Hello,

Our institute maps crops, rivers and landslides for its own field experiments. We need a survey drone that takes off and lands vertically and flies between on a fixed wing, because our sites have no runway. We will assemble, fly and repair the aircraft ourselves, about 40 a year for our stations and partners.

It must carry 1 kg of payload for two hours, cruising at 22 m/s on about 440 W, and land with at least 15% of its charge. Our chargers fix the supply at 44 V. The payload includes our 0.25 kg camera turret, which hangs from three M3 screws on a 36 mm circle and has a base 52 mm across. It needs a clear view ahead and straight down.

Ready to fly with payload, the aircraft may weigh 20 kg at most. The clearings we use allow a span of 4 m. It travels in a van with a floor 1.8 m by 1.35 m, so it must come apart, and two people should rig it with pocket tools in 15 minutes.

In flight it must take 3.8 g, with a safety factor of 1.5 on top. It has to hover in a wind of 8 m/s, survive a touchdown at 2 m/s, and stand with 50 mm clear over stubble. Expect full sun at 40 °C and light showers. Batteries are changed in the field, and our technicians must reach the electronics without cutting the aircraft open.

We aim for a build cost of €12,000 each, without batteries, autopilot and turret. Tooling has to pay for itself at our volume.

Kind regards,
Head of field instruments

The designer's answer:

**Two hours rules out hovering**

I budget 14.5 kg ready to fly, 15.5 kg with the payload, and size the lift for 16.5 kg in case the structure comes out heavy. Hovering that mass takes about 2.7 kW. A plain multicopter would need 5.4 kWh for two hours, which is 19 kg of packs at 278 Wh/kg. That is nearly the whole 20 kg limit, which bears out the wing that the brief asks for.

Tilting the front rotors would save a separate cruise drive of about 0.46 kg. But a lift propeller of 147 mm pitch at 9,000 rpm advances 0.147 × 150 = 22 m/s, so at cruise speed it hardly pulls. A coarser one would spoil the hover, and the tilt adds two loaded joints. I choose four fixed lift rotors and one pusher. A tractor propeller would stand in the turret's view.

The pusher takes the fuselage's tail end, so the tail goes on two booms, which the lift rotors need anyway. They stand 852 mm apart and carry an inverted-U tail.

**Wing and energy**

The span is 3.6 m and the area 0.86 m². At 22 m/s the dynamic pressure is 296 Pa, so 162 N needs a lift coefficient of 162 / (296 × 0.86) = 0.64. At a coefficient of 1.2 it stalls near 16 m/s.

With a lift-to-drag ratio of 14, drag is 11.6 N, or about 255 W of thrust power. Propeller, motor and controller losses bring that to 410 W, and avionics to 440 W. Two packs of 12 cells and 15 Ah hold 1,332 Wh. Cruise takes 880, three minutes of hover 135 and the transitions 25, which leaves 292 Wh, or 22%.

**Lift drives**

Each rotor is 432 mm across and gives about 64 N at 9,000 rpm. Four give 256 N, 1.6 times the heavy case. Hover needs 40.5 N each. Ideal power is 40.5^1.5 / √(2 × 1.225 × 0.147) = 430 W. At 70% efficiency and about 7,160 rpm that is 0.82 N m, against 0.9 rated. That is under a tenth to spare on a guessed efficiency, so heating at 40 °C has to be measured. Full thrust needs about 1.3 N m, against 1.7 peak. The pusher turns at some 6,000 rpm in cruise and needs about 350 W / 628 rad/s = 0.56 N m of its 0.8. All are direct-drive outrunners on their own bearings, so they have no gearboxes to service.

Rotor torque alone yaws a long wing weakly in wind. I roll the pods outward by 4°. Each rotor then pushes sideways with 40.5 × sin 4° = 2.8 N at a lever of 0.48 m, which adds 1.4 N m to its 0.8 N m of torque.

The boom is 7075 tube, 22 by 1.5 mm. A front rotor at full thrust bends it with 64 N × 0.39 m = 25 N m at the leading edge. Its section modulus is 464 mm³, so the stress is 54 MPa. The tube can't pass through the rear motor, so a milled yoke carries the load round it to the tail socket. Each pod's finned aluminium cover is both motor mount and heat sink for the controller under it.

**Skins at forty a year**

Carbon skins laid up by hand would be lighter. There are nineteen skins, and at three or four hours each that is some 65 hours an aircraft, at €45 an hour roughly a quarter of the cost aim. I vacuum-form black polycarbonate and trim it on a router. The fuselage splits along its middle plane, with slight draft at keel and crown, so that each half leaves its tool.

Thin plastic can't carry the bending, so aluminium spars do. Polycarbonate grows more than aluminium, by about 42 millionths a kelvin. Over the 570 mm from the outer spar's fixed point to its end, 40 K of sun makes 1 mm. The skin therefore sits closely on the spar only near that point, and an elastic glue line of 1 mm takes the slip elsewhere. Ribs and stringers are routed from 1.5 mm polycarbonate, grow with the skins and divide them into small panels.

Frames, seats, pods and fairings are printed in PA12. They follow curved skins, and at this volume moulds wouldn't pay. The control surfaces are routed from spruce: small, stiff and cheap.

**Joints that come apart**

The centre spar is 6 mm 7075 plate. It rings each boom and ends in a tongue 24.1 mm deep, which reaches 150 mm into the outer wing, inside a box-tube socket. The tongue carries bending, two 8 mm dowels 194 mm apart carry twist, and a latch plate with two pegs carries the pull. Lift on the outer wing is about 48 N a g, centred 0.53 m beyond the joint. That makes 25.4 N m, and 25,400 / 581 = 44 MPa a g in the tongue.

The ring round the boom is worse. I estimate 89 MPa a g there, so its corners are blended and its edge is milled after the laser. At 3.8 × 1.5 = 5.7 g that is about 507 MPa: roughly the yield of 7075-T6, and only 11% below its breaking strength of about 570. An estimate can't prove that.

The tail slides in on two 22 mm spigots, 70 mm deep, each clamped by a screw. Floating plugs in the wing joints and keyed plugs in the tail joints connect the leads as the parts go home.

**Surfaces, legs and leads**

If the full 296 Pa pressed on a whole aileron of 462 by 45 mm, the hinge moment would be 0.14 N m. The servo is rated at 0.3, and the smaller elevators and rudders need less.

The front legs are one 4 mm strip of 7075 that flexes, and one rear strut completes the tripod. A landing at 2 m/s brings 33 J. I estimate 900 N in each of the bow's four screws, which sit in metal inserts.

Lift power runs behind the spar and inside the booms, and tail leads pass the rear motor behind a guard wall. The nose's leads run under the battery tray, out of the packs' way.

**Building and servicing**

Frames, trays and bulkheads go into one fuselage side before the other closes it. Then come spar, ribs and booms. The loom is laid from above, and the upper skin closes the wing. Pods, wings and tail follow.

The packs lift out under a hatch with two turning catches. The power board stands on its own belly hatch, and the supply board slides out through the same opening. The autopilot lies under a five-screw cover, and the pusher's controller comes out on its heat sink.

**Check against the brief**

- Payload 1 kg, two hours, 22 m/s, 440 W, 15% left: not shown. At 440 W, 22% is left, but that power rests on an estimated drag, to be tested; 15% allows 486 W.
- 44 V: met, 12 × 3.7 V = 44.4 V.
- Turret: mounting met, with three M3 holes on a 36 mm circle and a 55 mm recess for the 52 mm base. View down met; nothing stands below it or ahead of it at its own height. The airspeed probe's tip comes into view from about 10° above level, and the nose from about 12°. For the view ahead I must ask for the camera's field of view.
- 20 kg: met at a budget of 15.5 kg with payload. Sheet and aluminium may add a kilogram.
- Span 4 m: met, 3.6 m.
- Van floor, 1.8 by 1.35 m: met, with a rack that the model lacks so far. With blades turned fore and aft, the centre section takes 1.60 by 1.20 m; the outer wings, 1.37 m long, and the tail have to go above it.
- Rigging in 15 minutes: to be tested. The latch and clamp screws need a hex key, and the clamp nuts a spanner.
- 3.8 g with a factor of 1.5: not shown. The ring's stress and skin buckling have to be calculated in detail before release, then tested.
- Wind of 8 m/s, touchdown at 2 m/s, sun and showers: to be tested, once the wind's yaw moment, the bow's stress, the turret's clearance as it flexes and the black skins' heat are worked out. The battery hatch and the rear cover are sealed and the belly drained, but the motors' air openings stay open, so the controllers beside them still need a coating against water.
- 50 mm over stubble: met standing, 75 mm under the pusher's tip.
- Battery change and access: met, as above.
- €12,000 and tooling: not costed; parts and tooling need quotes first. Formed sheet, routed ribs, tool-free printing and bought drives serve it.

Some weak spots stay open. Losing one lift rotor in hover loses the aircraft; the institute has to say whether it can bear that, or I must add rotors. I still have to set the autopilot to start the rotors only by radio, so that whoever has armed it can walk clear first, and to stop the other motors when one fails in hover, so that they don't drive it sideways. So that it can't come down on anyone, people must also be kept out of a circle round take-off and landing. That circle is still missing: its radius has to be worked out from hover height, speed and wind, and may rule out the smallest clearings. The model doesn't include it. The 0.75 kg of payload beyond the turret, carried in the nose, moves the balance about 25 mm forward. It has no mount in the model yet, and its trim is still to be calculated.

design.py (build123d, millimetres) builds the pieces and their assembly, and ends with product, the parts list, where each made piece names the folder of its shop programs. Its other words: bodies: what moves as one, the first standing still; joins: how the copies of a body hold; joints: a tree, each at 0 in the pose drawn; loops: pins that close a linkage; cables: drawn only; order: each copy with the way it comes from, and how far; show: about six seconds of the product at work; yearly: how many are made in a year; spec: the ratings, loads, sizes and flows of such a product; drives: what moves each axis; tools: tool points with their payload; balances: it walks, flies, swims or balances. Part 1 of 5:

FILE: design.py
"""Lift-plus-cruise survey drone. x runs forward from the wing latches, y to port, z up from the floor."""
import math
from bisect import bisect
from functools import cache

from build123d import *


# ---------------------------------------------------------------- sizes
BOND = 0.1  # glue line
# A skin rests on its spar only at its middle, where the two don't slip in the sun. From there the elastic glue line widens, to take up their unlike growth
SPAR_BOND, REST_REACH, SPAR_RESTS = 1, 90, {"centre top": 0, "centre underside": 235, "outer": 930}
WING_WALL, BODY_WALL, TAIL_WALL, COVER_WALL = 0.8, 1.0, 0.8, 0.9
DIHEDRAL = 5.1
JOINT_Y, TIP_Y = 447, 1788
# y, leading edge x, trailing edge x, their heights, camber, half thickness above and below
WING = [(0, 325, -200, 313, 283, 3, 7.5, 30), (36, 312, -200, 312.5, 283, 3.5, 8.5, 30), (55, 293, -200, 311.5, 283.5, 6, 13, 31),
        (70, 275, -198, 307.5, 284.5, 7.5, 18, 31), (100, 246, -194, 304, 287, 8, 21, 27), (132, 224, -189, 304, 290, 8, 22, 24),
        (178, 205, -184, 308, 295, 8, 21.5, 22), (240, 190, -177, 314, 301, 8, 20.5, 20.5), (330, 172, -168, 322.5, 310.5, 8, 19, 19),
        (447, 155, -158, 333, 323, 7.5, 17.2, 17.2), (830, 101, -141, 368.5, 361.5, 5.8, 13.3, 13.3), (1115, 60, -132, 395, 391, 4.6, 10.5, 10.5),
        (1367, 23, -131, 419, 417, 3.6, 8.5, 8.5), (1510, -9, -138, 437, 435, 2.8, 7.2, 7.2), (1590, -38, -149, 453, 451, 2.3, 6.3, 6.3),
        (1660, -73, -164, 472, 470, 1.8, 5.4, 5.4), (1730, -121, -185, 496, 495, 1.2, 4.3, 4.3), (1800, -179, -212, 525, 525, 0.6, 3, 3)]
HUMP = [(0, 36), (20, 35), (36, 31), (48, 23), (56, 12), (64, 3.5), (78, 0), (100, 0), (1800, 0)]  # y, rise of the top at the trailing edge
CENTRE_STATIONS = [0, 9, 18, 26, 33, 39, 44, 48, 52, 56, 60, 64, 69, 75, 82, 91, 102, 115, 130, 147, 166, 187, 210, 235, 260, 285, 310, 335, 358, 378, 395, 408, 419, 429, 438, JOINT_Y - BOND]
WING_STATIONS = [JOINT_Y + BOND, *range(520, 1321, 80), 1385, 1440, 1490, 1535, 1575, 1612, 1646, 1678, 1704, 1727, 1747, 1763, 1777, TIP_Y]

SEAM_X, CONE_X, NOSE_X, CONE_END = 293, -200, 828, -272
BODY_DRAFT = 0.022  # slope of keel and crown, for the tools of the two halves
# x, half width, keel, widest line, crown, fullness
BODY = [(CONE_END - 1, 29.5, 249, 278, 307, 2), (-245, 44, 245, 278, 314, 2.2), (CONE_X, 58, 234, 278, 319, 2.6), (-110, 68, 214, 268, 321, 2.8), (0, 76, 194, 260, 323, 3),
        (110, 83, 179, 254, 323, 3), (230, 87, 170, 251, 321, 3), (SEAM_X, 86, 170, 250, 319, 3), (430, 80, 171, 244, 308, 3), (552, 71, 173, 235, 293, 2.9),
        (655, 61, 175, 226, 278, 2.7), (737, 51, 178, 219, 264, 2.5), (780, 43, 181, 214, 254, 2.3), (810, 33, 185, 210, 242, 2.1), (NOSE_X, 24, 188, 207, 231, 2)]
BELLY_STATIONS = [CONE_X + BOND, -188, -170, -146, -116, *range(-80, 201, 40), 232, 258, 278, SEAM_X - BOND]
NOSE_STATIONS = [SEAM_X + BOND, 306, 324, 347, *range(375, 696, 40), 728, 755, 777, 794, 808, 819, NOSE_X]
PROBE_Z, PROBE_D, NOSE_TIP, PROBE_TIP = 202, 8, 846, 968
CAP_SCREWS = [(0, 221), (12.5, 210), (-12.5, 210)]  # y, z
HATCH = [(726, 238), (590, 250), (455, 263), (335, 274)]  # x, z of its lower edge
HATCH_CORNER, HATCH_GAP, SILL_END = 22, 0.5, 640
SEAL_T, SEAL_BED, SEAL_WIDE = 1.5, 2, 4  # foam under hatch and rear cover: its bed lies so deep under the outside that it is squeezed by over a quarter
LIP_X, LIP_DEEP, LIP_T = (366, 662), 4.5, 1.4  # the hatch's lips hang inside the sills
# The hatch's tongue: distance behind the hatch's front edge, depth of its top and its underside
TONGUE_FOOT, TONGUE_HOOK, TONGUE_HALF = [(62, 1.2, 2.6), (38, 1.2, 5), (14, 1.2, 7.5)], [(16, 4.4, 7.2), (8, 3.4, 7.2), (5.5, 3.4, 7), (3, 4.6, 6.4)], 20
FRAME_WALL, SEAM_LAP, SEAM_T = 2.3, 12, 1.2  # the frames' rims; the strips that join the fuselage's halves
COVER = [(-20, 0), (-24, 20), (-45, 38), (-111, 52), (-160, 50), (CONE_X, 42)]  # x, half width of the rear cover
COVER_SCREWS = [(-30, 0), (-111, 44), (-111, -44), (-190, 34), (-190, -34)]

BOOM_Y, BOOM_Z, BOOM_D, BOOM_WALL = 426, 324, 22, 1.5
FRONT_ROTOR_X, REAR_ROTOR_X, ROTOR_OUT = 549, -415, 4
CANT = 4  # booms and pods are rolled, so that each rotor's thrust leans outward and adds to its torque in yaw
DECK, COVER_T = 15.5, 3  # top of the pod covers over the boom's axis
# distance past the motor, half width, underside, top, fullness above
FRONT_POD = [(-394, 11.9, 312.1, 335.9, 2), (-330, 12.2, 311.8, 336.4, 2.1), (-245, 15.5, 311, 338.5, 2.8), (-176, 22.5, 308, 340.5, 3.8), (-85, 35, 301, 341.5, 4), (-20, 41.5, 297, 341.5, 4),
             (20, 39.5, 297, 341.5, 4), (40, 32, 299, 341.2, 3.7), (52, 22.5, 304, 340, 3.2), (59, 11.5, 312, 334.5, 2.3), (61, 4, 319, 328, 2)]
REAR_POD = [(-256, 12.6, 311.6, 336.6, 2), (-232, 14.5, 311, 337.5, 2.3), (-202, 21, 309.5, 339.5, 3.2), (-176, 27, 307, 340.5, 3.8), (-97, 39, 300, 341.3, 4), (-24, 44.5, 297, 341.3, 4),
            (30, 40.5, 297, 341.3, 4), (58, 31, 301, 340.5, 3.2), (80, 22.5, 306, 339.4, 2.6), (102, 16, 309, 338.8, 2.1), (122, 14.5, 309.5, 338.5, 2)]
POD_SEAM, POD_WALL, POD_SOCKET, POD_NECK = -176, 1.4, -119, 122
POD_COVER = [(-174, 18), (-90, 28.5), (-10, 34), (24, 29.5), (44, 17), (51, 0)]  # distance past the motor, half width
POD_SCREWS = [(40, 0), (-27, 28), (-27, -28), (-95, 23), (-95, -23), (-168, 0)]  # the last goes into a rivet nut in the boom
MOTOR_SCREWS = [(10.6 * i, 10.6 * j) for i in (1, -1) for j in (1, -1)]  # motor base: four holes on a circle of 30
PROP_SEAT, PROP_HUB, PROP_SCREW = -34, 7, 6
LIFT_MOTOR_SIZE, SPACER_T, MOTOR_MOUTH = (56, 39.5), 3, 62  # the cooling air leaves through the motor, and by the mouth round its bell
POD_VENT, POD_VENT_AT = (44, 6), (-66, -16.5)  # its inlet in each flank: distance past the motor, height over the boom's axis
# The ridge in which a boom runs out on the wing's top: x, height, half width; and its section in shares of these
RIDGE = [(-160.9, 14.1, 19), (-145, 10.9, 19), (-125, 7.6, 19), (-100, 4.6, 18), (-72, 2.4, 15.5), (-46, 1, 11.5), (-26, 0.1, 5)]
RIDGE_SECTION, RIDGE_EDGE = [(0, 1), (0.3, 0.91), (0.48, 0.73), (0.6, 0.5), (0.7, 0.26), (0.83, 0.08), (1, 0)], 0.7
BOOM_FRONT, BOOM_REAR, BOOM_SLOT_X = FRONT_ROTOR_X + POD_SOCKET, REAR_ROTOR_X - POD_SOCKET, -38
BOOM_PIN_X, BOOM_PIN = 8, 3
# Half the plan of the yoke in a rear pod: distance past the motor, half width
YOKE = [(-145, 13.5), (-124, 13.5), (-98, 26.5), (-29, 31.5), (-10, 36), (14, 36), (52, 13.5), (74, 13.5)]
YOKE_WALL, YOKE_CORNER, YOKE_BORE, YOKE_SEAT, YOKE_WAY, YOKE_THREAD, MOTOR_ROOM = 2, 3.1, 22.25, 52, (16, 36), 7, 58.5  # the cable way's diameter and end
PROP_R, PUSHER_R, PUSHER_X, PUSHER_Z, FIREWALL_X, FIREWALL_T, PUSHER_ROOM, MOTOR_VENT = 216, 203, -285, 278, -222, 3, 54.2, 17.5
FIREWALL_SCREWS = [(34 * i, 11 * j) for i in (1, -1) for j in (1, -1)]
SINK_X, SINK, SINK_FINS, SINK_FIN, SINK_SEAT = -80, (76, 52, 2.5), 8, (4.5, 1.5, 8), 2.6  # under the pusher's controller; a fin's pitch, thickness and height
SINK_SCREWS, ESC = [(30 * i, 21 * j) for i in (1, -1) for j in (1, -1)], (62, 28, 13)
INLET_X, INLET, INLET_DEEP = -28, [(0, 19), (14, 17), (30, 11), (56, 7)], 14  # flush air inlet: distance ahead of its lip, half width

TAIL_Z, TAIL_LE, TAIL_TE, TAIL_HALF, CORNER_R = 531, -984, -1120, 6.6, 36
TAIL_Y, FIN_TOP, FIN_FOOT = BOOM_Y - CORNER_R, TAIL_Z - CORNER_R, 170
# z, leading edge x, trailing edge x, half thickness
FIN = [(158, -917, -954, 3.3), (FIN_FOOT, -908, -954, 3.7), (215, -873, -953, 4.9), (270, -831, -952, 6), (292, -807, -952, 6.6), (310, -782, -955, 7), (322, -774, -960, 7), (336, -799, -970, 7),
       (349, -827, -981, 7), (388, -877, -1014, 6.8), (459, -947, -1074, 6.6), (FIN_TOP, -982, -1104, 6.6)]
FIN_STATIONS = [FIN_FOOT, 176, 185, 197, 211, 226, 241, 255, 268, 279, 288, 296, 303, 310, 316, 322, 328, 334, 340, 347, 355, 365, 377, 391, 406, 422, 438, 453, 467, 479, 488, FIN_TOP - BOND]
CLAMP_X, COLLAR_X, COLLAR_LONG, STUB_X, TAIL_TUBE_D = -566, -596, 16, -757, 25
FIN_ROOT = [(0, 14), (40, 14), (75, 12.8), (110, 10), (140, 6.8), (152, 4.5)]  # distance behind its mouth, radius
FIN_SPAR, FIN_SPAR_D = (Vector(-855, 334, 0), Vector(-1003, 494, 0)), 8
RUDDER_DUCT = Vector(STUB_X - 100, BOOM_Z - 1), Vector(STUB_X - 150, BOOM_Z + 24)
TAIL_SPAR_X, TAIL_SPAR_D, CORNER_PLUG, TAIL_STRIP = -1025, 12, 14, 250
SOCKET_D, SPIGOT_LONG, SOCKET_SLEEVE, LUG_Z, LUG_WIDE, LUG_LONG, SLIT = 22, 70, 40, 17.8, 16, 12, 2.6

LEG_TOP, LEG_FLAT, LEG_R, LEG_TURN, LEG_END, LEG_T = 174, 52, 228, 66, 33, 4  # the radius is the inner one
LEG_X, LEG_WIDE, LEG_FOOT_WIDE = 252, 60, 28
LEG_SCREWS = [(LEG_X + 18 * i, 14 * j) for i in (1, -1) for j in (1, -1)]  # well inside the edges of the seat, over which the bow bends
LEG_PLUG_HALF = 30  # the main frame fills the belly's window beside the bow so far out, and ends blunt
FOOT_SCREWS = [(7, 9), (-7, 9)]  # across, and from the leg's end
STRUT_X, STRUT_RAKE, STRUT_LONG, STRUT_SOCKET, STRUT_CORE_D = -224, 7.5, 231, 28, 12
AERIAL_AT, AERIAL_D, AERIAL_KNUCKLE, AERIAL_LONG, AERIAL_LEAN = (372, 20), 10, 139, 95, (20, 14)  # the whips screw on for flight, and lean down and outward
JACK_D, JACK_SEAT, JACK_END, AERIAL_HOLE = 6.35, 177, 162, 7  # SMA bulkhead jack, 1/4-36
TURRET_X, TURRET_Z, TURRET_SEAT, TURRET_DUCT, RANGEFINDER_X = 578, 134, 187, -16, 531
TURRET_SCREWS = [(TURRET_X + 18 * math.cos(math.radians(a)), 18 * math.sin(math.radians(a))) for a in (0, 120, 240)]
LAMP_Y, LAMP_D, BUTTON_AT, CATCH_AT, CATCH_SEAT = 1367, 12, (-152, 160), (326, 43), 3
CATCH_SHOULDER, CATCH_NIB, NIB_HIGH, NIB_HOLE = 4, 13, 0.45, 2.2  # the nib lies so far from the pivot, in a hole of the hatch
BELLY_WINDOWS = {"leg": (LEG_X - 38, LEG_X + 38, 174.2, 174.2), "strut": (CONE_X - 12, -166, 236, 236), "turret": (508, 616, 180, 180)}  # x from, x to, top at each
KEEL_WINDOWS, POWER_OPENING = {"cooler": (-128, 38, 34), "power": (56, 182, 60)}, (60, 174.5, 43)  # x from, x to, half width
POWER_HATCH_T, POWER_FRAME = 2, (67, 2.8)  # the frame's half width and thickness
POWER_SCREWS = [(x, 51 * j) for x in (78, 154) for j in (1, -1)]
LATCH_WIDE, LATCH_LONG, LATCH_T, LATCH_PEG, LATCH_PEG_D = 33, 76, 2.5, 26, 8
LATCH_PEGS, LATCH_NOTCH = (5, 10), (17, 3.2, 1.4)  # lengths of the inner and the outer peg; width, height and depth of the nail notch

SPAR_X, SPAR_T, TONGUE_LONG, TONGUE_DEEP, SPAR_BOLT = 45, 6, 150, 24.1, (45, 303)
SPAR_RING, SPAR_BLENDS, RING_FAIRING = 17, (10, 8, 30), 30  # the ring round a boom, and its blends: inboard, to the tongue, and on top
SOCKET_SECTION, SOCKET_LONG, DOWEL_ROOM, PLUG_FLOAT = (10, 28, 1.8), 152, 8.2, 0.6
WEB_T, SPAR_KNEE, SPAR_SWEEP, SPAR_END, SPAR_BEND_R = 5, 612, 5.5, 1500, 20  # outer spar
SPAR_CHORDS, SPAR_WINDOW, SPAR_WINDOWS = (5.5, 4), 46, (505, *range(706, 1270, 55))  # the chords at the first and the last window
WEB_X = SPAR_X - SOCKET_SECTION[0] / 2 - BOND - WEB_T / 2
SADDLE_Y, LOWER_SKIN_END, DOWELS_X, PLUG_X = 401, 408, (122, -72), 75
PLY, BULKHEAD_T, REAR_BULKHEAD_X = 3, 4, -152
CENTRE_RIBS, NOSE_RIBS, REAR_RIBS = (150, 285), (630, 870, 1110), (630, 770)
CENTRE_STRINGERS = [((-6, 100), (-4, 400)), ((-56, 100), (-50, 400)), ((-106, 100), (-94, 400)), ((100, 92), (92, 400)), ((152, 94), (126, 400))]
REAR_STRINGERS = [((3, 490), (-22, 886)), ((-39, 455), (-53, 886)), ((-90, 470), (-90, 886))]
NOSE_STRINGER, AILERON_STRINGER, TIP_STRINGER = ((96, 470), (-1, 1300)), ((-36, 896), (-46, 1070)), ((-60, 1504), (-160, 1745))
OUTER_STRINGERS = [((-48, 1132), (-57, 1352)), ((-84, 1366), (-92, 1500))]
RIB_T, RIB_EDGE, STRINGER_PITCH = 1.5, 5, 34  # ribs and webs are of the skins' plastic, and grow with them
ROOF_BOWS, BOW_DEEP = (104, 164, 228), 12  # under the wing's top, across the fuselage
SKIN_LEDGE, SEAT_WALL, SEAT_FLANGE, SEAT_LAP, SEAT_BOND = 4.5, 1.4, 11, 14, 0.15  # the wing seats join both skins to the belly
FRONT_SEAT = [52.2, *range(70, 191, 20), 207, 222, 235, 246], [246, 254, 260, 265, 270]  # stations: its flanges narrow along the second run
REAR_SEAT, SEAT_STEP = [-151.8, *range(-135, 26, 20), 41.8], (-120, 286)  # it steps down under the rear cover's frame
SEAT_WINDOWS = [(76, 300, 34, 26), (134, 301, 40, 26), (186, 302, 26, 22), (-34, 294, 44, 18), (-80, 292, 26, 13), (14, 296, 32, 22)]  # x, z, length, height
SEAT_BOLT, SEAT_LUG, ARCH_T, ARCH_HALF, ARCH_DEEP = (66, 304), 16, 4, 75.5, 7
NOSE_STRIPS, TIP_STRIP, STRIP_DEEP, STRIP_WALL = (452, 750, 1048, 1346), (1420, 1710), 11, 1  # behind the seam of the leading edge
TRAY_Z, TRAY_FRONT, AVIONICS_Z, NOSE_SHELF_Z = 194, 399, 238, 214
PACK, PACK_X, STRAP_X, PACK_TILT = (200, 63, 88), 178, 360, 1.8  # the packs slide under the arch, tilted over the stop's lip
PACK_ROOM, PACK_PAD, PACK_PADS_Y = 6, (22, 20, 8), (47, 16, -16, -47)  # foam wedges fill the room under the arch, squeezed by a quarter
ARCH_X, ARCH_Z = BELLY_WINDOWS["leg"][0], TRAY_Z + PLY + PACK[2] + PACK_ROOM
LOOM, LOOM_Z, LOOM_Y = (16, 10), 186, (44, 7.5, 26)  # the way of the nose's leads: through main frame, tray foot, and on to the turret
GNSS_AT, RECEIVER_AT = [(626, 0, NOSE_SHELF_Z), (672, 0, NOSE_SHELF_Z)], (450, 0, 176)
STOP_SCREWS, STOP_T, STOP_HIGH = [(389, 30), (389, -30)], 2.5, 5
AVIONICS_SCREWS, AVIONICS_T, AVIONICS_EAR = [(-144, 14), (-144, -14)], 2, 55
SLED, SLED_SCREWS, RAIL_HALF = (-49.5, 43, 40.5), [(-55.5, 14), (-55.5, -14)], 45  # x from, x to, half width
MAIN_PLUGS, MAIN_PLUG = [(315, 13, 301), (315, -13, 301)], (22, 21, 10)  # rear faces of the packs' sockets; their length, width, height
POWER_BOARD, POWER_AT = (110, 76), (117, 0, 200)
SUPPLY_BOARD, SUPPLY_AT = (90, 78), (-3, 0, AVIONICS_Z + 6)  # it lies with its outlets aft
BOARD_T, BOARD_R, BOARD_HOLE, BOARD_EDGE, VOLTS = 1.6, 3, 3.2, 4.5, 44
PACK_PADS, FEED_SOCKET, SENSE_SOCKET = [(42, 9), (42, -9)], (-49, 0), (40, -30.7)  # on the power board
PAD_PIN, PAD_HOLE = 7, 4.4  # each pack's leads are soldered into two holes
MOTOR_SOCKETS = [(-17, 27), (-17, -27), (-36, 14.5), (-36, -14.5), (-17, 0)]  # front, rear, pusher
SUPPLY_INLET, RAIL_SOCKETS = (-39, 10), [(35, 16.5 * (1.5 - k)) for k in range(4)]  # on the supply board: 5 V, 12 V, and 7.4 V for each side's servos
LOAD_SOCKETS = [(x, RAIL_SOCKETS[1][1] + y) for x in (40, 33.5) for y in (3.7, -3.7)]  # the 12 V rail has a socket of a smaller kind for each of its four leads

HORN_R, ARM_R, ROD_LONG, LINK_T, ARM_Y = 15, 13, 33, 2.5, 4.5  # ARM_Y: from the servo's case to its arm
SERVO_LUGS, SERVO_LEAD, SERVO_WAY = [(-17, 4), (0, -34)], (-10.5, 1.6), (9, 6)  # from the output shaft
FLAP_GAP, FLAP_LIP, FLAP_WEB, HINGE_RIB = 1, 4.5, 10, 6


# ---------------------------------------------------------------- curves and skins
def faired(rows):
    """A function that runs smoothly through the rows without overshoot, and straight on past the ends."""
    at, values = [r[0] for r in rows], [r[1:] for r in rows]
    steps = [b - a for a, b in zip(at, at[1:])]
    rates = [[(v - u) / h for u, v in zip(a, b)] for a, b, h in zip(values, values[1:], steps)]
    inner = [[3 * (g + h) / ((g + 2 * h) / p + (2 * g + h) / q) if p * q > 0 else 0 for p, q in zip(a, b)] for a, b, g, h in zip(rates, rates[1:], steps, steps[1:])]
    slopes = [rates[0], *inner, rates[-1]]

    def row(s):
        if not at[0] < s < at[-1]:
            k = -1 if s >= at[-1] else 0
            return [v + p * (s - at[k]) for v, p in zip(values[k], slopes[k])]
        k = bisect(at, s) - 1
        t, h = (s - at[k]) / steps[k], steps[k]
        return [(1 + 2 * t) * (1 - t) ** 2 * a + t * (1 - t) ** 2 * h * p + t * t * (3 - 2 * t) * b + t * t * (t - 1) * h * q for a, b, p, q in zip(values[k], values[k + 1], slopes[k], slopes[k + 1])]
    return row


def spaced(a, b, steps):
    return [a + (b - a) * k / steps for k in range(steps + 1)]


def spline(points, closed=False):
    return Edge.make_spline(points, periodic=closed, parameters=list(range(len(points) + closed)))


def joined(*runs):
    """A closed outline: a spline through each run of points, and straight lines between the runs."""
    edges = []
    for run, following in zip(runs, (*runs[1:], runs[0])):
        if len(run) > 1:
            edges.append(spline(run))
        edges.append(Edge.make_line(run[-1], following[0]))
    return Wire(edges)


class Skin:
    """Half of a shell. point(station, t) is its outside, with t from 0 to 1 along a plane section; normal is square to the sections; the inside stops at t = end(station)."""

    def __init__(self, point, normal, wall, steps=18, end=lambda station: 1):
        self.point, self.normal, self.wall, self.steps, self.end = point, Vector(normal), wall, steps, end

    def at(self, station, t, depth=0.0):
        """The point that lies depth under the outside."""
        p = self.point(station, t)
        if not depth:
            return p
        inward = self.normal.cross(self.point(station, t + 0.002) - self.point(station, t - 0.002)).normalized()
        slope = inward.dot(self.point(station + 0.5, t) - self.point(station - 0.5, t))
        return p + inward * depth * math.hypot(1, min(abs(slope), 1))

    def run(self, station, depth=0.0, start=0.0, end=1.0):
        return [self.at(station, t, depth) for t in spaced(start, end, self.steps)]

    def shell(self, stations):
        return Solid.make_loft([joined(self.run(s), self.run(s, self.wall, 0, self.end(s))[::-1]) for s in stations])


def foil(t):
    """Half thickness of a NACA four-digit section, 1 at most, at t squared of the chord."""
    u = t * t
    return 2.969 * t - 1.26 * u - 3.516 * u ** 2 + 2.843 * u ** 3 - 1.036 * u ** 4


class Aerofoil:
    """A flying surface along y. row(y) gives leading and trailing edge, their heights, camber, half thicknesses and hump."""

    def __init__(self, row, wall):
        self.row, self.wall, self.under = row, wall, wall + BOND
        self.half = {side: Skin(lambda y, t, side=side: self.point(y, t, side), (0, -side, 0), wall, end=lambda y, side=side: self.t_under(self.row(y)[1], y, side, wall)) for side in (1, -1)}

    def point(self, y, t, side):
        le, te, z_le, z_te, camber, above, below, hump = self.row(y)
        u = t * t
        mean = z_le + (z_te - z_le) * u + camber * u * (1 - u) * (5.2 - 2.6 * u)
        return Vector(le + (te - le) * u, y, mean + side * ((above if side > 0 else below) * foil(t) + self.wall * u + BOND / 2) + hump * u * (side > 0))

    def t_at(self, x, y):
        le, te = self.row(y)[:2]
        return math.sqrt(min(max((le - x) / (le - te), 0), 1.1))

    def t_under(self, x, y, side, depth):
        t = self.t_at(x, y)
        for _ in range(4 if depth else 0):
            t = self.t_at(self.point(y, t, side).X + x - self.half[side].at(y, t, depth).X, y)
        return t

    def on(self, x, y, side, depth=0.0):
        """The point over or under x, y on that side."""
        return Vector(x, y, self.half[side].at(y, self.t_under(x, y, side, depth), depth).Z)

    def middle(self, x, y):
        return (self.on(x, y, 1) + self.on(x, y, -1)) / 2

    def section(self, y, front=None, rear=None, depth=None):
        """Upper and lower run of the room between the skins, from x = front (the nose) to rear (the trailing edge)."""
        depths = depth if isinstance(depth, tuple) else [self.under if depth is None else depth] * 2
        start, end = 0.02 if front is None else self.t_at(front, y), 1 if rear is None else self.t_at(rear, y)
        runs = [self.half[side].run(y, d, start, end) for side, d in zip((1, -1), depths)]
        for run, side, d in zip(runs, (1, -1), depths):
            run[0], run[-1] = run[0] if front is None else self.on(front, y, side, d), run[-1] if rear is None else self.on(rear, y, side, d)
        return runs[0], runs[1][::-1]

    def room(self, stations, front=None, rear=None, depth=None):
        return Solid.make_loft([joined(*self.section(y, front, rear, depth)) for y in stations])


wing_row, hump_row = (faired([*((-y, *row) for y, *row in rows[:0:-1]), *rows]) for rows in (WING, HUMP))
fin_row, body_row = faired(FIN), faired(BODY)
wing = Aerofoil(lambda y: (*wing_row(y), *hump_row(y)), WING_WALL)
tailplane = Aerofoil(lambda y: (TAIL_LE, TAIL_TE, TAIL_Z, TAIL_Z, 0, TAIL_HALF, TAIL_HALF, 0), TAIL_WALL)
# A fin is drawn lying down: its y is the height, and its +z face looks to starboard.
fin = Aerofoil(lambda y: (*fin_row(y)[:2], 0, 0, 0, fin_row(y)[2], fin_row(y)[2], 0), TAIL_WALL)


def oval(x, angle, half, low, mid, high, full_low, full_high):
    """A point of a full oval across x, at an angle from its lowest point toward +y."""
    s, c = math.sin(angle), -math.cos(angle)
    n, h = (full_high, high - mid) if c > 0 else (full_low, mid - low)
    r = (abs(s) ** n + abs(c) ** n) ** (-1 / n)
    return Vector(x, half * r * s, mid + h * r * c)


def body_point(x, t, seam=0.8 * BOND):
    half, low, mid, high, full = body_row(x)
    p = oval(x, math.pi * t, half + BOND - seam, low, mid, high, full, full)
    return p + Vector(0, seam, BODY_DRAFT * abs(p.Y) * math.cos(math.pi * t) ** 3)


fuselage = Skin(body_point, (1, 0, 0), BODY_WALL, 24)  # the port half, from keel to crown


def body_room(stations, depth=BODY_WALL + BOND):
    """What the fuselage holds, both sides."""
    def ring(x):
        run = [fuselage.at(x, t, depth) for t in spaced(0, 1, 16)]
        run = [Vector(x, 0, run[0].Z), *run[1:-1], Vector(x, 0, run[-1].Z)]
        return Wire([spline(run), spline([flip(p) for p in run[::-1]])])
    return Solid.make_loft([ring(x) for x in stations])


def lining(x, top, under, half, crown=False):
    """A section of what lies between two depths inside the keel or the crown."""
    def run(depth):
        port = [fuselage.at(x, solve(lambda t: fuselage.at(x, t, depth).Y - y, *((0.5, 1) if crown else (0, 0.5))), depth) for y in spaced(0, half, max(round(half / 6), 3))[1:]]
        return [*(flip(p) for p in port[::-1]), Vector(x, 0, fuselage.at(x, int(crown), depth).Z), *port]
    return joined(run(top), run(under)[::-1])


def seam_strip(x0, x1, crown=False, half=SEAM_LAP, thick=SEAM_T):
    """Lies inside the fuselage over the seam of keel or crown, and is bonded to both halves."""
    under = BODY_WALL + 1.8 * BOND
    return Solid.make_loft([lining(x, under, under + thick, half, crown) for x in spaced(x0, x1, max(round((x1 - x0) / 16), 2))])


def pod_body(rows, start, end, wall=0.0):
    """A pod along x about the boom's axis, or the room inside it."""
    row = faired(rows)
    run = [start]
    while run[-1] < end:
        run.append(run[-1] + min(18, 0.9 + 0.28 * (rows[-1][0] - run[-1]) if rows is FRONT_POD else 14))
    stations = [start + (s - start) * (end - start) / (run[-1] - start) for s in run]

    def ring(s):
        half, low, high, full = row(s)
        lean = [wall * math.hypot(1, b - a) for a, b in zip(row(s - 0.5), row(s + 0.5))]
        return Wire([spline([oval(s, 2 * math.pi * k / 32, half - lean[0], low + lean[1] - BOOM_Z, 0, high - lean[2] - BOOM_Z, 1 + full / 2, full) for k in range(32)], True)])
    return Solid.make_loft([ring(s) for s in stations])


def corner_section(angle, depth=0.0, front=None, rear=None):
    """A section of the port tail corner, from the fin's top (0 degrees) to the tailplane's end (90)."""
    f = math.sin(math.radians(angle))
    le, te, half = (a + (b - a) * f for a, b in zip(fin_row(FIN_TOP), (TAIL_LE, TAIL_TE, TAIL_HALF)))
    flat = Aerofoil(lambda y: (le, te, CORNER_R, CORNER_R, 0, half, half, 0), TAIL_WALL)
    return Pos(0, TAIL_Y, FIN_TOP) * Rot(angle - 90, 0, 0) * joined(*flat.section(0, front, rear, depth))


# ---------------------------------------------------------------- plain bodies and places
def block(x0, x1, y0, y1, z0, z1):
    return Solid.make_box(abs(x1 - x0), abs(y1 - y0), abs(z1 - z0), Plane((min(x0, x1), min(y0, y1), min(z0, z1))))


def rod(a, b, d):
    a, b = Vector(a), Vector(b)
    return Solid.make_cylinder(d / 2, (b - a).length, Plane(a, z_dir=b - a))


def bore(place, d, z0, z1):
    return place * rod((0, 0, z0), (0, 0, z1), d)


def polygon(points, radius=0.0):
    face = Face(Wire.make_polygon([Vector(*p) for p in points]))
    return face.fillet_2d(radius, face.vertices()) if radius else face


def oblong(x0, x1, y0, y1, radius=0.0):
    return polygon([(x0, y0), (x1, y0), (x1, y1), (x0, y1)], radius)


def slab(face, z0, z1, plane=Plane.XY):
    return Solid.extrude(plane.location * Pos(0, 0, z0) * face, plane.z_dir * (z1 - z0))


def turned(profile):
    """A body about z through (radius, z)."""
    return Solid.revolve(Face(Wire.make_polygon([Vector(r, 0, z) for r, z in profile])), 360, Axis.Z)


def frame(origin, x_dir, z_dir):
    x_dir, z_dir = Vector(x_dir), Vector(z_dir).normalized()
    return Plane(origin, x_dir - z_dir * x_dir.dot(z_dir), z_dir).location


def point(place, x=0.0, y=0.0, z=0.0):
    return (place * Pos(x, y, z)).position


def way(place, x=0.0, y=0.0, z=0.0):
    return point(place, x, y, z) - place.position


def flip(v, side=-1):
    v = Vector(v)
    return Vector(v.X, side * v.Y, v.Z)


def pair(place, axis="y"):
    """A place, and the one on the other side of the aircraft for a piece that is symmetric, or mirrored, along that axis of its own."""
    return [place, frame(flip(place.position), flip(way(place, x=1)) * (-1 if axis == "x" else 1), flip(way(place, z=1)) * (-1 if axis == "z" else 1))]


def wing_place(x, y):
    """On the wing's top, with z square to it."""
    return frame(wing.on(x, y, 1), (1, 0, 0), (wing.on(x + 1, y, 1) - wing.on(x - 1, y, 1)).cross(wing.on(x, y + 1, 1) - wing.on(x, y - 1, 1)))


def solve(f, a, b):
    """Where f changes its sign between a and b."""
    rising = f(b) > 0
    for _ in range(24):
        m = (a + b) / 2
        a, b = (a, m) if (f(m) > 0) == rising else (m, b)
    return (a + b) / 2


def body_top(x, y, depth=0.0):
    return fuselage.at(x, solve(lambda t: fuselage.at(x, t, depth).Y - y, 0.5, 1), depth)


def body_place(x, y):
    return frame(body_top(x, y), (1, 0, 0), (body_top(x + 1, y) - body_top(x - 1, y)).cross(body_top(x, y + 1) - body_top(x, y - 1)))


def belly_place(x, y):
    """Under the belly, with z square to it and pointing out."""
    def under(u, v):
        return flip(fuselage.at(u, solve(lambda t: fuselage.at(u, t).Y - abs(v), 0, 0.5)), math.copysign(1, v))
    return frame(under(x, y), (1, 0, 0), (under(x, y + 1) - under(x, y - 1)).cross(under(x + 1, y) - under(x - 1, y)))


def keel_place(x):
    """On the belly's middle line, with z pointing in."""
    return frame((x, 0, body_row(x)[1]), (1, 0, 0), (body_row(x - 20)[1] - body_row(x + 20)[1], 0, 40))


SIDE = Plane.XZ  # outlines in x and z; their own z runs to starboard
SPAN = Vector(0, math.cos(math.radians(DIHEDRAL)), math.sin(math.radians(DIHEDRAL)))
UP = Vector(1, 0, 0).cross(SPAN)
JOINER = frame(wing.middle(SPAR_X, JOINT_Y), (1, 0, 0), SPAN)
DOWELS = [frame(wing.middle(x, JOINT_Y), (1, 0, 0), SPAN) for x in DOWELS_X]
PLUG = frame((PLUG_X, JOINT_Y, 344.5), (1, 0, 0), SPAN)
LATCH = wing_place(0, JOINT_Y) * Pos(0, 0, 0.3)
LAMP = frame((wing_row(LAMP_Y)[0], LAMP_Y, wing_row(LAMP_Y)[2] + 1), (0, 1, 0), (1, 0, 0))
BUTTON = wing_place(*BUTTON_AT)
CATCH = body_place(*CATCH_AT)
COVER_PLACES = [wing_place(x, y) for x, y in COVER_SCREWS]
POWER_PLACES = [belly_place(x, y) for x, y in POWER_SCREWS]
COOLER = keel_place(SINK_X) * Pos(0, 0, SINK_SEAT + BOND)
STRUT = Pos(STRUT_X, 0, 0) * Rot(0, STRUT_RAKE, 0)
PUSHER = frame((FIREWALL_X, 0, PUSHER_Z), (0, 1, 0), (1, 0, 0))
FIN_PLACE = Pos(0, -BOOM_Y, 0) * Rot(90, 0, 0)  # starboard
ROLLED = [Pos(0, side * BOOM_Y, BOOM_Z) * Rot(-side * CANT, 0, 0) for side in (1, -1)]
PODS = [Pos(x, 0, 0) * boom * Rot(0, 0, turn) for x, turn in ((FRONT_ROTOR_X, 0), (REAR_ROTOR_X, 180)) for boom in ROLLED]
POD_HANDS = (1, -1, -1, 1)  # the side of its own on which each pod's motor lies
MOTORS = [place * Pos(0, hand * ROTOR_OUT, DECK - COVER_T - SPACER_T) for place, hand in zip(PODS, POD_HANDS)]
ROTORS = [place * Rot(0, 0, angle) for place, angle in zip(MOTORS, (4, 0, 6, 21))]


class Flap:
    """A control surface with its servo. In its place y is the hinge line, x points forward, and the horn stands toward -z."""

    def __init__(self, surface, a, b, chords, horn, sink):
        self.surface, self.chords, self.horn, self.sink = surface, chords, horn, sink
        a, b = surface.middle(*a), surface.middle(*b)
        mid = (a + b) / 2
        self.long = (b - a).length
        normal = (mid - surface.middle(surface.row(mid.Y)[1], mid.Y)).cross(b - a)
        self.place = frame(a, (b - a).cross(normal), normal)
        nose = round(surface.on(a.X, a.Y, 1).Z - a.Z, 1)
        self.wedge = math.asin((nose - 0.8) / chords[0])
        self.noses = nose, 0.8 + chords[1] * math.sin(self.wedge)
        self.servo_x = math.sqrt(ROD_LONG ** 2 - (HORN_R - ARM_R - sink) ** 2)
        self.servo = self.place * Pos(self.servo_x, horn - ARM_Y, -sink)
        self.eye = self.place * Pos(0, horn, -HORN_R)
        self.arm_eye = self.place * Pos(self.servo_x, horn, -sink - ARM_R)
        self.rod = frame(self.eye.position, self.arm_eye.position - self.eye.position, (self.arm_eye.position - self.eye.position).cross(way(self.place, y=1)))

    def box(self, x0, x1, y0, y1):
        return self.place * block(x0, x1, y0, y1, -30, 30)

    def plan(self, place, x0, x1, y0, y1, z, radius):
        """An upright cut through the skins, under an oblong that lies at height z of a place."""
        return slab(polygon([(point(place, x, y, z).X, point(place, x, y, z).Y) for x, y in ((x0, y0), (x1, y0), (x1, y1), (x0, y1))], radius), -50, 600)

    def gap(self, side, start=-FLAP_GAP):
        return self.plan(self.place, -90, FLAP_LIP, start, self.long + FLAP_GAP, side * self.noses[1] / 2, 1.6)

    def window(self):
        return self.plan(self.servo, -22.4, 9.8, -38.9, 9.4, -4, 1.6)


AILERON = Flap(wing, (-89, 895), (-89, 1355), (48.5, 41), 225, 3.8)
ELEVATOR = Flap(tailplane, (-1083, 4), (-1083, 380), (37, 37), 190, 2)
RUDDER = Flap(fin, (-945, 351), (-1052, 478), (29, 29), 78, 2)


# ---------------------------------------------------------------- fuselage
def rim_height(x):
    """Where the belly's side meets the wing's underside."""
    def meeting(depth):
        return fuselage.at(x, solve(lambda t: wing.on(x, fuselage.at(x, t, depth).Y, -1).Z - fuselage.at(x, t, depth).Z - 0.2, 0.4, 0.85), depth)
    return min(meeting(0), meeting(BODY_WALL), key=lambda p: p.Z)


RIM_STATIONS = [CONE_X - 1, -194, -186, -176, *range(-160, 201, 20), 215, 229, 241, 252, 262, 270, 277, 283, 288, SEAM_X + 1]


def belly_window(name, gap=0.0):
    x0, x1, rear, front = BELLY_WINDOWS[name]
    return slab(polygon([(x0 + gap, rear - 40), (x1 - gap, front - 40), (x1 - gap, front - gap), (x0 + gap, rear - gap)], 8.2 - gap), -100, 100, SIDE)


def belly_plug(name):
    """What fills a window in the belly, flush with the skin."""
    x0, x1, *_ = BELLY_WINDOWS[name]
    return body_room(spaced(x0 - 2, x1 + 2, 4), 0) & belly_window(name, 0.2)


def hatch_opening(gap=0.0):
    (front, _), (rear, _) = HATCH[0], HATCH[-1]
    face = polygon([(front - gap, HATCH[0][1] + gap), (front - gap, 400), (rear + gap, 400), (rear + gap, HATCH[-1][1] + gap)], HATCH_CORNER - gap)
    return slab(face, -100, 100, SIDE)


def seal_bed(x0, x1):
    """What the hatch's seal takes from a ledge."""
    return (hatch_opening() & block(x0, x1, -99, 99, 100, 400)) - body_room(spaced(x0 - 2, x1 + 2, 4), SEAL_BED)


def aerial_hole(side, d):
    x, y = AERIAL_AT
    return rod((x, side * y, 150), (x, side * y, JACK_SEAT + 1), d)


def loom_way(x0, x1, y, wide=LOOM[0]):
    return slab(oblong(y - wide / 2, y + wide / 2, LOOM_Z - LOOM[1] / 2, LOOM_Z + LOOM[1] / 2, 3), x0, x1, Plane.YZ)


def keel_plan(name, gap=0.0):
    x0, x1, half = KEEL_WINDOWS[name]
    return oblong(x0 + gap, x1 - gap, gap - half, half - gap, 8 - gap)


def keel_window(name, gap=0.0):
    return slab(keel_plan(name, gap), 100, AVIONICS_Z)


@cache
def belly_shell():
    rim = [Vector(x, rim_height(x).Z) for x in RIM_STATIONS]
    with BuildPart() as belly:
        add(fuselage.shell(BELLY_STATIONS))
        add(slab(Face(Wire([Edge.make_spline(rim), *Wire.make_polygon([rim[-1], (SEAM_X + 1, 400), (CONE_X - 1, 400), rim[0]], close=False).edges()])), -100, 100, SIDE), mode=Mode.SUBTRACT)
        add([belly_window(name) for name in ("leg", "strut")], mode=Mode.SUBTRACT)
    return belly.part


@cache
def make_left_belly():
    with BuildPart() as belly:
        add(belly_shell())
        add([keel_window(name) for name in KEEL_WINDOWS], mode=Mode.SUBTRACT)
    return belly.part


def make_right_belly():
    return mirror(make_left_belly(), Plane.XZ)


@cache
def make_left_nose():
    with BuildPart() as nose:
        add(fuselage.shell(NOSE_STATIONS))
        add([hatch_opening(), belly_window("turret"), bore(CATCH, CATCH_SHOULDER + 0.2, -4, 4), aerial_hole(1, AERIAL_HOLE)], mode=Mode.SUBTRACT)
    return nose.part


def make_right_nose():
    return mirror(make_left_nose(), Plane.XZ)


hatch = Skin(lambda x, t: body_point(x, 0.5 + t, 0), (1, 0, 0), BODY_WALL, 24)
HATCH_STATIONS = spaced(HATCH[-1][0] - 6, HATCH[0][0] + 6, 10)


def make_hatch():
    with BuildPart() as lid:
        add(hatch.shell(HATCH_STATIONS))
        add(hatch_opening(HATCH_GAP), mode=Mode.INTERSECT)
        add([bore(place * Pos(CATCH_NIB, 0, 0), NIB_HOLE, -3, 2) for place in pair(CATCH)], mode=Mode.SUBTRACT)
    return lid.part


def make_hatch_seal():
    """Foam tape, laid round the opening"""
    band = Solid.make_loft([joined(hatch.run(x, SEAL_BED - SEAL_T), hatch.run(x, SEAL_BED)[::-1]) for x in HATCH_STATIONS])
    return (band & hatch_opening(1)) - hatch_opening(1 + SEAL_WIDE)


def make_hatch_tongue():
    """Hooks under the front frame. Its bead bears there, and keeps the seal squeezed"""
    with BuildPart() as tongue:
        for rows, half in ((TONGUE_FOOT, TONGUE_HALF), (TONGUE_HOOK, TONGUE_HALF - 1)):
            add(Solid.make_loft([lining(HATCH[0][0] - s, top, under, half, True) for s, top, under in rows], ruled=True))
    return tongue.part


def sill_span(x):
    """Where a sill starts and ends on the fuselage's section."""
    (front, low), (rear, high) = HATCH[0], HATCH[-1]
    z = high + (low - high) * (x - rear) / (front - rear)
    rise = 8 + 9 * max(1 - (min(x - rear, front - x) - 9) / 60, 0) ** 2  # it follows the corners up
    return [solve(lambda t: fuselage.at(x, t).Z - z - dz, 0.4, 0.9) for dz in (-8, rise)]


def sill(x0, x1, steps):
    """Stiffens the nose's cut edge, and carries the seal under the hatch's side"""
    (front, _), (rear, _) = HATCH[0], HATCH[-1]

    def section(x):
        start, end = sill_span(x)
        return joined(*([fuselage.at(x, t, BODY_WALL + depth) for t in spaced(start, end, 4)[::turn]] for depth, turn in ((1.5 * BOND, 1), (FRAME_WALL + 0.1, -1))))
    with BuildPart() as part:
        add(Solid.make_loft([section(x) for x in spaced(x0, x1, steps)]))
        add(hatch_opening() - body_room([rear - 2, *spaced(rear + 25, front - 25, 9), front + 2], SEAL_BED), mode=Mode.SUBTRACT)
    return part.part


@cache
def make_left_hatch_sill():
    """From the main frame to the horn of the front frame."""
    return sill(HATCH[-1][0] + 9.3, SILL_END, 13)


def make_right_hatch_sill():
    return mirror(make_left_hatch_sill(), Plane.XZ)


@cache
def make_left_hatch_lip():
    """Bonded inside the hatch, it hangs behind the sill, so that the seal can't spread the hatch's side"""
    def section(x):
        t = sill_span(x)[1]
        behind = fuselage.at(x, t, BODY_WALL + FRAME_WALL + BOND) - Vector(0, BOND, 0)
        foot = [fuselage.at(x, t + s, BODY_WALL + 1.5 * BOND) for s in spaced(0.006, 0.044, 3)]
        blade = [behind + Vector(0, y, z) for y, z in ((-LIP_T, 0), (-LIP_T, -LIP_DEEP), (-LIP_T / 2, -LIP_DEEP), (0, -LIP_DEEP / 2), (0, 1))]
        return joined(foot, [fuselage.at(x, t + 0.044, BODY_WALL + LIP_T)], *([p] for p in blade))
    with BuildPart() as lip:
        add(Solid.make_loft([section(x) for x in spaced(*LIP_X, 14)]))
    return lip.part

def make_right_hatch_lip():
    return mirror(make_left_hatch_lip(), Plane.XZ)


def make_hatch_catch():
    """Turns on a shoulder screw. An O-ring under the screw's head holds its nib down in the hatch."""
    pivot = Pos(-7, 0, 0)
    with BuildPart() as catch:
        for z, half, nose, tail in ((0, 6, 13, -24), (6.5, 5.2, 12, -22.5)):
            with BuildSketch(Plane.XY.offset(z)):
                Polygon((nose, -half), (nose, half), (-11, half), (tail, 0), (-11, -half), align=None)
                fillet(vertices().filter_by(lambda v: v.X > tail + 1), half - 1)
                fillet(vertices().sort_by(Axis.X)[0], half - 4)
        loft()
        add(pivot * Pos(CATCH_NIB, 0, 0) * turned([(0, -NIB_HIGH), (0.7, -NIB_HIGH), (NIB_HOLE / 2 - 0.1, 0), (0, 0)]))
        add([bore(pivot, CATCH_SHOULDER + 0.3, -1, 8), bore(pivot, 8.3, CATCH_SEAT, 8)], mode=Mode.SUBTRACT)
    return catch.part


def make_main_frame():
    """Joins nose and belly at the seam, and carries the legs, the packs, their sockets and the hatch's rear edge. Its arch is bolted to the wing seats, and holds the packs' rear ends down"""
    rear, front, shoulder = ARCH_X, HATCH[-1][0] + 9, rim_height(ARCH_X).Z - SEAT_LAP - 4
    ledge = [joined([wing.on(SEAM_X, y, 1, wing.under)], [wing.on(SEAM_X - 9, y, 1, wing.under)], [Vector(SEAM_X - 9, y, 305)], [Vector(SEAM_X, y, 305)]) for y in spaced(-36, 36, 8)]
    solid = [slab(oblong(-99, 99, 100, 400) - oblong(-67, 67, TRAY_Z, 294, 5), SEAM_X - 2, SEAM_X + 1.5, Plane.YZ),
             *(block(x - 1.5, x + 1.5, -99, 99, 100, TRAY_Z) for x in (LEG_X - 18, LEG_X + 18)), *(block(rear, SEAM_X, y - 1.5, y + 1.5, 100, TRAY_Z) for y in (28, -28)),
             block(rear - 2, SEAM_X, -46, 46, 100, LEG_TOP + 3), *(rod((x, y, 100), (x, y, TRAY_Z), 13) for x, y in LEG_SCREWS), *(bore(p, 9, -9, 0) for p in pair(CATCH))]
    solid += [block(rear - 2, rear + ARCH_T, side * 67, side * 99, TRAY_Z, 400) for side in (1, -1)]
    ear, ear_top = SEAT_BOLT[0] - SEAT_LUG / 2, SEAT_BOLT[1] + SEAT_LUG / 2
    arch = [(ARCH_HALF, shoulder - 5), (ARCH_HALF, ear_top), (ear, ear_top), (ear - 14, ARCH_Z + ARCH_DEEP)]
    (x, _, z), (long, wide, high) = MAIN_PLUGS[0], MAIN_PLUG
    solid += [block(SEAM_X - 2, x + long - 2, -25.5, 25.5, z - high / 2 - 1.6, z + high / 2 + 1.6), *(block(SEAM_X, x + long - 2, y - 1, y + 1, z, 400) for y in (24.5, -24.5))]
    with BuildPart() as part:
        add(body_room(spaced(rear, front, 5)))
        add(body_room(spaced(rear - 1, front + 1, 5), BODY_WALL + FRAME_WALL).cut(*solid), mode=Mode.SUBTRACT)
        add([block(rear + 8, SEAM_X - 9, -99, 99, 215, 400), block(0, SEAM_X - 9, -99, 99, shoulder, 400), block(0, SEAM_X + BOND / 2, -99, 99, 308, 400), *(block(0, SEAM_X + BOND / 2, s * 40, s * 99, 288, 400) for s in (1, -1))], mode=Mode.SUBTRACT)
        add([belly_plug("leg") & block(rear, SEAM_X, -LEG_PLUG_HALF, LEG_PLUG_HALF, 100, TRAY_Z), Solid.make_loft(ledge) & block(0, SEAM_X - 0.3, -50, 50, 0, 400)])
        with BuildSketch(Plane.YZ.offset(rear)):
            Polygon(*arch, *((-y, z) for y, z in arch[::-1]), align=None)
            add(oblong(-67, 67, 100, ARCH_Z, 3), mode=Mode.SUBTRACT)
            with Locations(SEAT_BOLT, (-SEAT_BOLT[0], SEAT_BOLT[1])):
                Circle(2.25, mode=Mode.SUBTRACT)
        extrude(amount=ARCH_T)
        add([block(rear, rear + PACK_PAD[0], -ear, ear, ARCH_Z, ARCH_Z + 2),
             *(slab(polygon([(rear + 1, ARCH_Z + 1), (rear + PACK_PAD[0], ARCH_Z + 1), (rear + ARCH_T, ARCH_Z + ARCH_DEEP)]), y - 1, y + 1, SIDE) for y in (-42, -26, 0, 26, 42))])
        add([seal_bed(HATCH[-1][0] - 1, front + 1), *(loom_way(rear + 10, SEAM_X + 2, side * LOOM_Y[0]) for side in (1, -1))], mode=Mode.SUBTRACT)
        add(block(LEG_X - LEG_WIDE / 2 - 0.3, LEG_X + LEG_WIDE / 2 + 0.3, -99, 99, 100, LEG_TOP), mode=Mode.SUBTRACT)
        add([*(rod((x, y, 100), (x, y, LEG_TOP + 11), 6) for x, y in LEG_SCREWS), *(bore(p, 4, -7.5, 1) for p in pair(CATCH))], mode=Mode.SUBTRACT)
        for x, y, z in MAIN_PLUGS:
            add([Pos(x, y, z) * block(0, long, -wide / 2 - BOND, wide / 2 + BOND, -high / 2 - BOND, high / 2 + BOND), block(SEAM_X - 5, x + 1, y - 9, y + 9, z - 3.5, z + 3.5)], mode=Mode.SUBTRACT)
        add([rod((LEG_X + s, 0, 100), (LEG_X + s, 0, LEG_TOP + 5), 3) for s in (34, -34)], mode=Mode.SUBTRACT)  # drains
    return part.part


def make_pack_pad():
    """A foam wedge under the arch, drawn in x and z. The pack runs in under its thin end"""
    long, wide, high = PACK_PAD
    with BuildPart() as pad:
        with BuildSketch():
            Polygon((0, 0), (0, -high), (long / 2, -high), (long, -high / 4), (long, 0), align=None)
        extrude(amount=wide / 2, both=True)
    return pad.part


def make_front_frame():
    """Carries the hatch's front edge and corners and a shelf for the sensors, and joins keel and crown up to the nose ring"""
    x = HATCH[0][0]
    with BuildPart() as part:
        add(body_room(spaced(x - 10, x + 10, 3)))
        rib = slab(oblong(-99, 99, 100, 400) - oblong(-30, 30, 192, 246, 14), x + 1, x + 4, Plane.YZ)
        add(body_room(spaced(x - 11, x + 11, 3), BODY_WALL + FRAME_WALL).cut(rib, block(0, x + 2, -99, 99, NOSE_SHELF_Z - 2.5, NOSE_SHELF_Z)), mode=Mode.SUBTRACT)
        add(seal_bed(x - 11, x + 1), mode=Mode.SUBTRACT)
        horn = sill(SILL_END + BOND, x - 10.3, 4)
        root = (body_room(spaced(x - 14, x - 7, 2), BODY_WALL + 0.25) - body_room(spaced(x - 15, x - 6, 2), BODY_WALL + FRAME_WALL + 1)) & block(0, x, -99, 99, HATCH[0][1] - 6, HATCH[0][1] + 0.5)
        add([horn, horn.mirror(Plane.XZ), root, *(seam_strip(x + 8, NOSE_X - 11.2, crown) for crown in (False, True))])
        with BuildSketch(Plane.XY.offset(NOSE_SHELF_Z)):
            add(polygon([(x - 8, -46), (x - 8, 46), (x - 76, 30), (x - 76, -30)]))
        extrude(amount=-2.5)
    return part.part


def make_turret_mount():
    """Closes the belly round the turret and the rangefinder, joins the keel up to the front frame, and carries a GNSS receiver"""
    x0, x1, *_ = BELLY_WINDOWS["turret"]
    with BuildPart() as mount:
        add(body_room(spaced(x0 - 6, x1 + 6, 4)) & block(0, 999, -99, 99, 100, TURRET_SEAT + 2.5))
        add(belly_plug("turret"))
        add(body_room(spaced(x0 - 3, x1 + 3, 4), 3).cut(rod((TURRET_X, 0, 100), (TURRET_X, 0, 200), 59), block(RANGEFINDER_X - 12.5, RANGEFINDER_X + 12.5, -17.5, 17.5, 100, 200)), mode=Mode.SUBTRACT)
        add([rod((TURRET_X, 0, 100), (TURRET_X, 0, TURRET_SEAT), 55), rod((TURRET_X + TURRET_DUCT, 0, 100), (TURRET_X + TURRET_DUCT, 0, 200), 12), *(rod((x, y, 100), (x, y, 200), 3.4) for x, y in TURRET_SCREWS)], mode=Mode.SUBTRACT)
        add([block(RANGEFINDER_X - 10.1, RANGEFINDER_X + 10.1, -15.1, 15.1, 177, 200), slab(oblong(RANGEFINDER_X - 7, RANGEFINDER_X + 7, -12, 12, 5), 100, 200)], mode=Mode.SUBTRACT)
        add([loom_way(x0 - 7, x0 - 2, side * LOOM_Y[2]) for side in (1, -1)], mode=Mode.SUBTRACT)
        x, _, top = GNSS_AT[0]
        add([seam_strip(x1 + 4, HATCH[0][0] - 10.2), block(x - 21, x + 21, -20, 20, top - 2.5, top), block(x1 + 3.2, x1 + 5.6, -20, 20, TURRET_SEAT, top - 1),
             slab(polygon([(x1 + 4, body_row(x1)[1] + 2), (x + 18, body_row(x + 18)[1] + 1.8), (x + 18, top - 1), (x1 + 4, top - 1)]), -1, 1, SIDE)])
    return mount.part


def make_nose_ring():
    """Takes the screws of the probe cap"""
    with BuildPart() as ring:
        add(body_room(spaced(NOSE_X - 11, NOSE_X - 3.5, 3)))
        add(body_room(spaced(NOSE_X - 5, NOSE_X, 3), BODY_WALL + 0.6))  # stepped back from the skins' trimmed edge
        add([rod((800, 0, PROBE_Z), (900, 0, PROBE_Z), 14), *(rod((800, y, z), (900, y, z), 1.8) for y, z in CAP_SCREWS)], mode=Mode.SUBTRACT)
    return ring.part


CAP_SEAT = NOSE_X + 7


def make_probe_cap():
    half, low, mid, high, _ = body_row(NOSE_X)
    rows = [(0, 1), (0.3, 0.85), (0.55, 0.69), (0.75, 0.52), (0.9, 0.36), (1, 0.21)]  # share of its length, share of its width
    with BuildPart() as cap:
        add(Solid.make_loft([Wire([spline([oval(NOSE_X + (NOSE_TIP - NOSE_X) * s, math.pi * k / 8, half * f, PROBE_Z + (low - PROBE_Z) * f - 2 * s, PROBE_Z + (mid - PROBE_Z) * f, PROBE_Z + (high - PROBE_Z) * f, 2, 2)
                                           for k in range(16)], True)]) for s, f in rows]))
        add([rod((800, 0, PROBE_Z), (900, 0, PROBE_Z), PROBE_D + 0.1), *(rod((800, y, z), (900, y, z), 2.5) for y, z in CAP_SCREWS), *(rod((CAP_SEAT, y, z), (900, y, z), 4.6) for y, z in CAP_SCREWS)], mode=Mode.SUBTRACT)
    return cap.part


def make_tail_cone():
    """Holds the pusher's firewall on four bosses, and the rear strut. The cooling air passes between the bosses, and leaves through and round the motor."""
    front, seat = BELLY_WINDOWS["strut"][1] + 3, FIREWALL_X - FIREWALL_T
    foot = point(STRUT, z=STRUT_LONG + STRUT_SOCKET / 2).X
    keep = [bore(STRUT, STRUT_CORE_D + 8, 200, STRUT_LONG + STRUT_SOCKET + 2), block(seat, front - 6, -1.5, 1.5, 100, 252), block(foot - 1.5, foot + 1.5, -99, 99, 100, 255), block(CONE_X - 4, front + 2, -99, 99, 100, 239)]
    for y, z in FIREWALL_SCREWS:
        keep += [bore(PUSHER * Pos(y, z, -FIREWALL_T), 9, -9, 0), block(seat - 14, seat, y, 3 * y, PUSHER_Z + z - 1.5, PUSHER_Z + z + 1.5), block(seat - 3, seat, y - 1.5, y + 1.5, PUSHER_Z + z, PUSHER_Z + 5 * z)]
    blunt = BELLY_WINDOWS["strut"][2] - 0.8
    edge = [Vector(x, fuselage.at(x, solve(lambda t: fuselage.at(x, t).Z - blunt, 0, 0.5)).Y) for x in spaced(CONE_X - BOND, front, 5)]
    with BuildPart() as cone:
        add(body_room(spaced(CONE_END, CONE_X - BOND, 5), 0))
        add(body_room(spaced(CONE_X - 3, front, 3)) & block(-300, 0, -99, 99, 100, 277))
        add(belly_plug("strut") & slab(polygon([*edge, *(flip(p) for p in edge[::-1])]), 100, 400))
        add(body_room(spaced(CONE_END - 1, front + 1, 8), 2.3).cut(*keep), mode=Mode.SUBTRACT)
        add([bore(PUSHER, PUSHER_ROOM, -60, -FIREWALL_T), *(bore(PUSHER * Pos(y, z, -FIREWALL_T), 4, -10, 0) for y, z in FIREWALL_SCREWS)], mode=Mode.SUBTRACT)
        add([STRUT * slab(oblong(-16, 16, -8, 8, 7.9), STRUT_LONG, STRUT_LONG + 6), seam_strip(front - 2, REAR_BULKHEAD_X - PLY - 0.2)])
        add([STRUT * block(-30, 30, -11, 11, 200, STRUT_LONG), bore(STRUT, STRUT_CORE_D + 0.1, 200, STRUT_LONG + STRUT_SOCKET)], mode=Mode.SUBTRACT)
        add([rod((CONE_X - 6, y, 200), (CONE_X - 6, y, 245), 3) for y in (14, -14)], mode=Mode.SUBTRACT)  # drains
    return cone.part


def make_firewall():
    """Four arms, which leave the vents in the motor's base open"""
    y, z = FIREWALL_SCREWS[0]
    with BuildPart() as wall:
        with BuildSketch():
            RectangleRounded(2 * y + 10, 2 * z + 10, 4)
            Circle(6, mode=Mode.SUBTRACT)
            with Locations(*MOTOR_SCREWS):
                Circle(2.25, mode=Mode.SUBTRACT)
            with Locations(*FIREWALL_SCREWS):
                Circle(1.7, mode=Mode.SUBTRACT)
            with PolarLocations(MOTOR_VENT + 20, 4):
                SlotCenterToCenter(40, 8, mode=Mode.SUBTRACT)
        extrude(amount=-FIREWALL_T)
    return wall.part


def make_rear_keel():
    """Joins the belly's halves between the bulkheads, and takes in the cooling air. The pusher's controller goes up through it, on a heat sink that is screwed on from outside"""
    x0, x1, half = KEEL_WINDOWS["cooler"]
    (long, wide, base), lip, ramp = SINK, keel_place(INLET_X), INLET[-1][0]

    def inlet(wall, floor):
        plan = polygon([*((s, -w - wall) for s, w in INLET), *((s, w + wall) for s, w in INLET[::-1])])
        return lip * (slab(plan, floor, 30) & slab(polygon([(0, -9), (ramp + 9, -9), (ramp, wall), (0, INLET_DEEP + wall)]), -30, 30, SIDE))

    def bed(x, y, z0, z1):
        return COOLER * block(-x / 2, x / 2, -y / 2, y / 2, z0, z1)
    with BuildPart() as keel:
        add(body_room(spaced(x0 - 8, x1 + 8, 6)) & slab(oblong(x0 - 7, x1 + 7, -half - SEAM_LAP, half + SEAM_LAP, 8), 100, AVIONICS_Z))
        add(body_room(spaced(x0 - 2, x1 + 2, 4), 0) & keel_window("cooler", 0.2))
        add(body_room(spaced(x0 - 9, x1 + 9, 12), SINK_SEAT), mode=Mode.SUBTRACT)
        add([seam_strip(REAR_BULKHEAD_X + 0.2, x0 - 4), inlet(1.4, 1.6), bed(long + 4, wide + 4, -3, base + 1.8) & body_room(spaced(x0, x1, 6), BODY_WALL + 0.5)])
        add([bore(COOLER * Pos(x, y, base), 8.4, 0, 8) for x, y in SINK_SCREWS])
        add([inlet(0, -3), bed(long + 0.6, wide + 0.6, -9, base), bed(ESC[0] + 4, ESC[1] + 2, 0, 9), *(bore(COOLER * Pos(x, y, base), 4, -1, 7) for x, y in SINK_SCREWS),
             rod((x1 - 3, 0, 150), (x1 - 3, 0, 200), 3)], mode=Mode.SUBTRACT)
    return keel.part
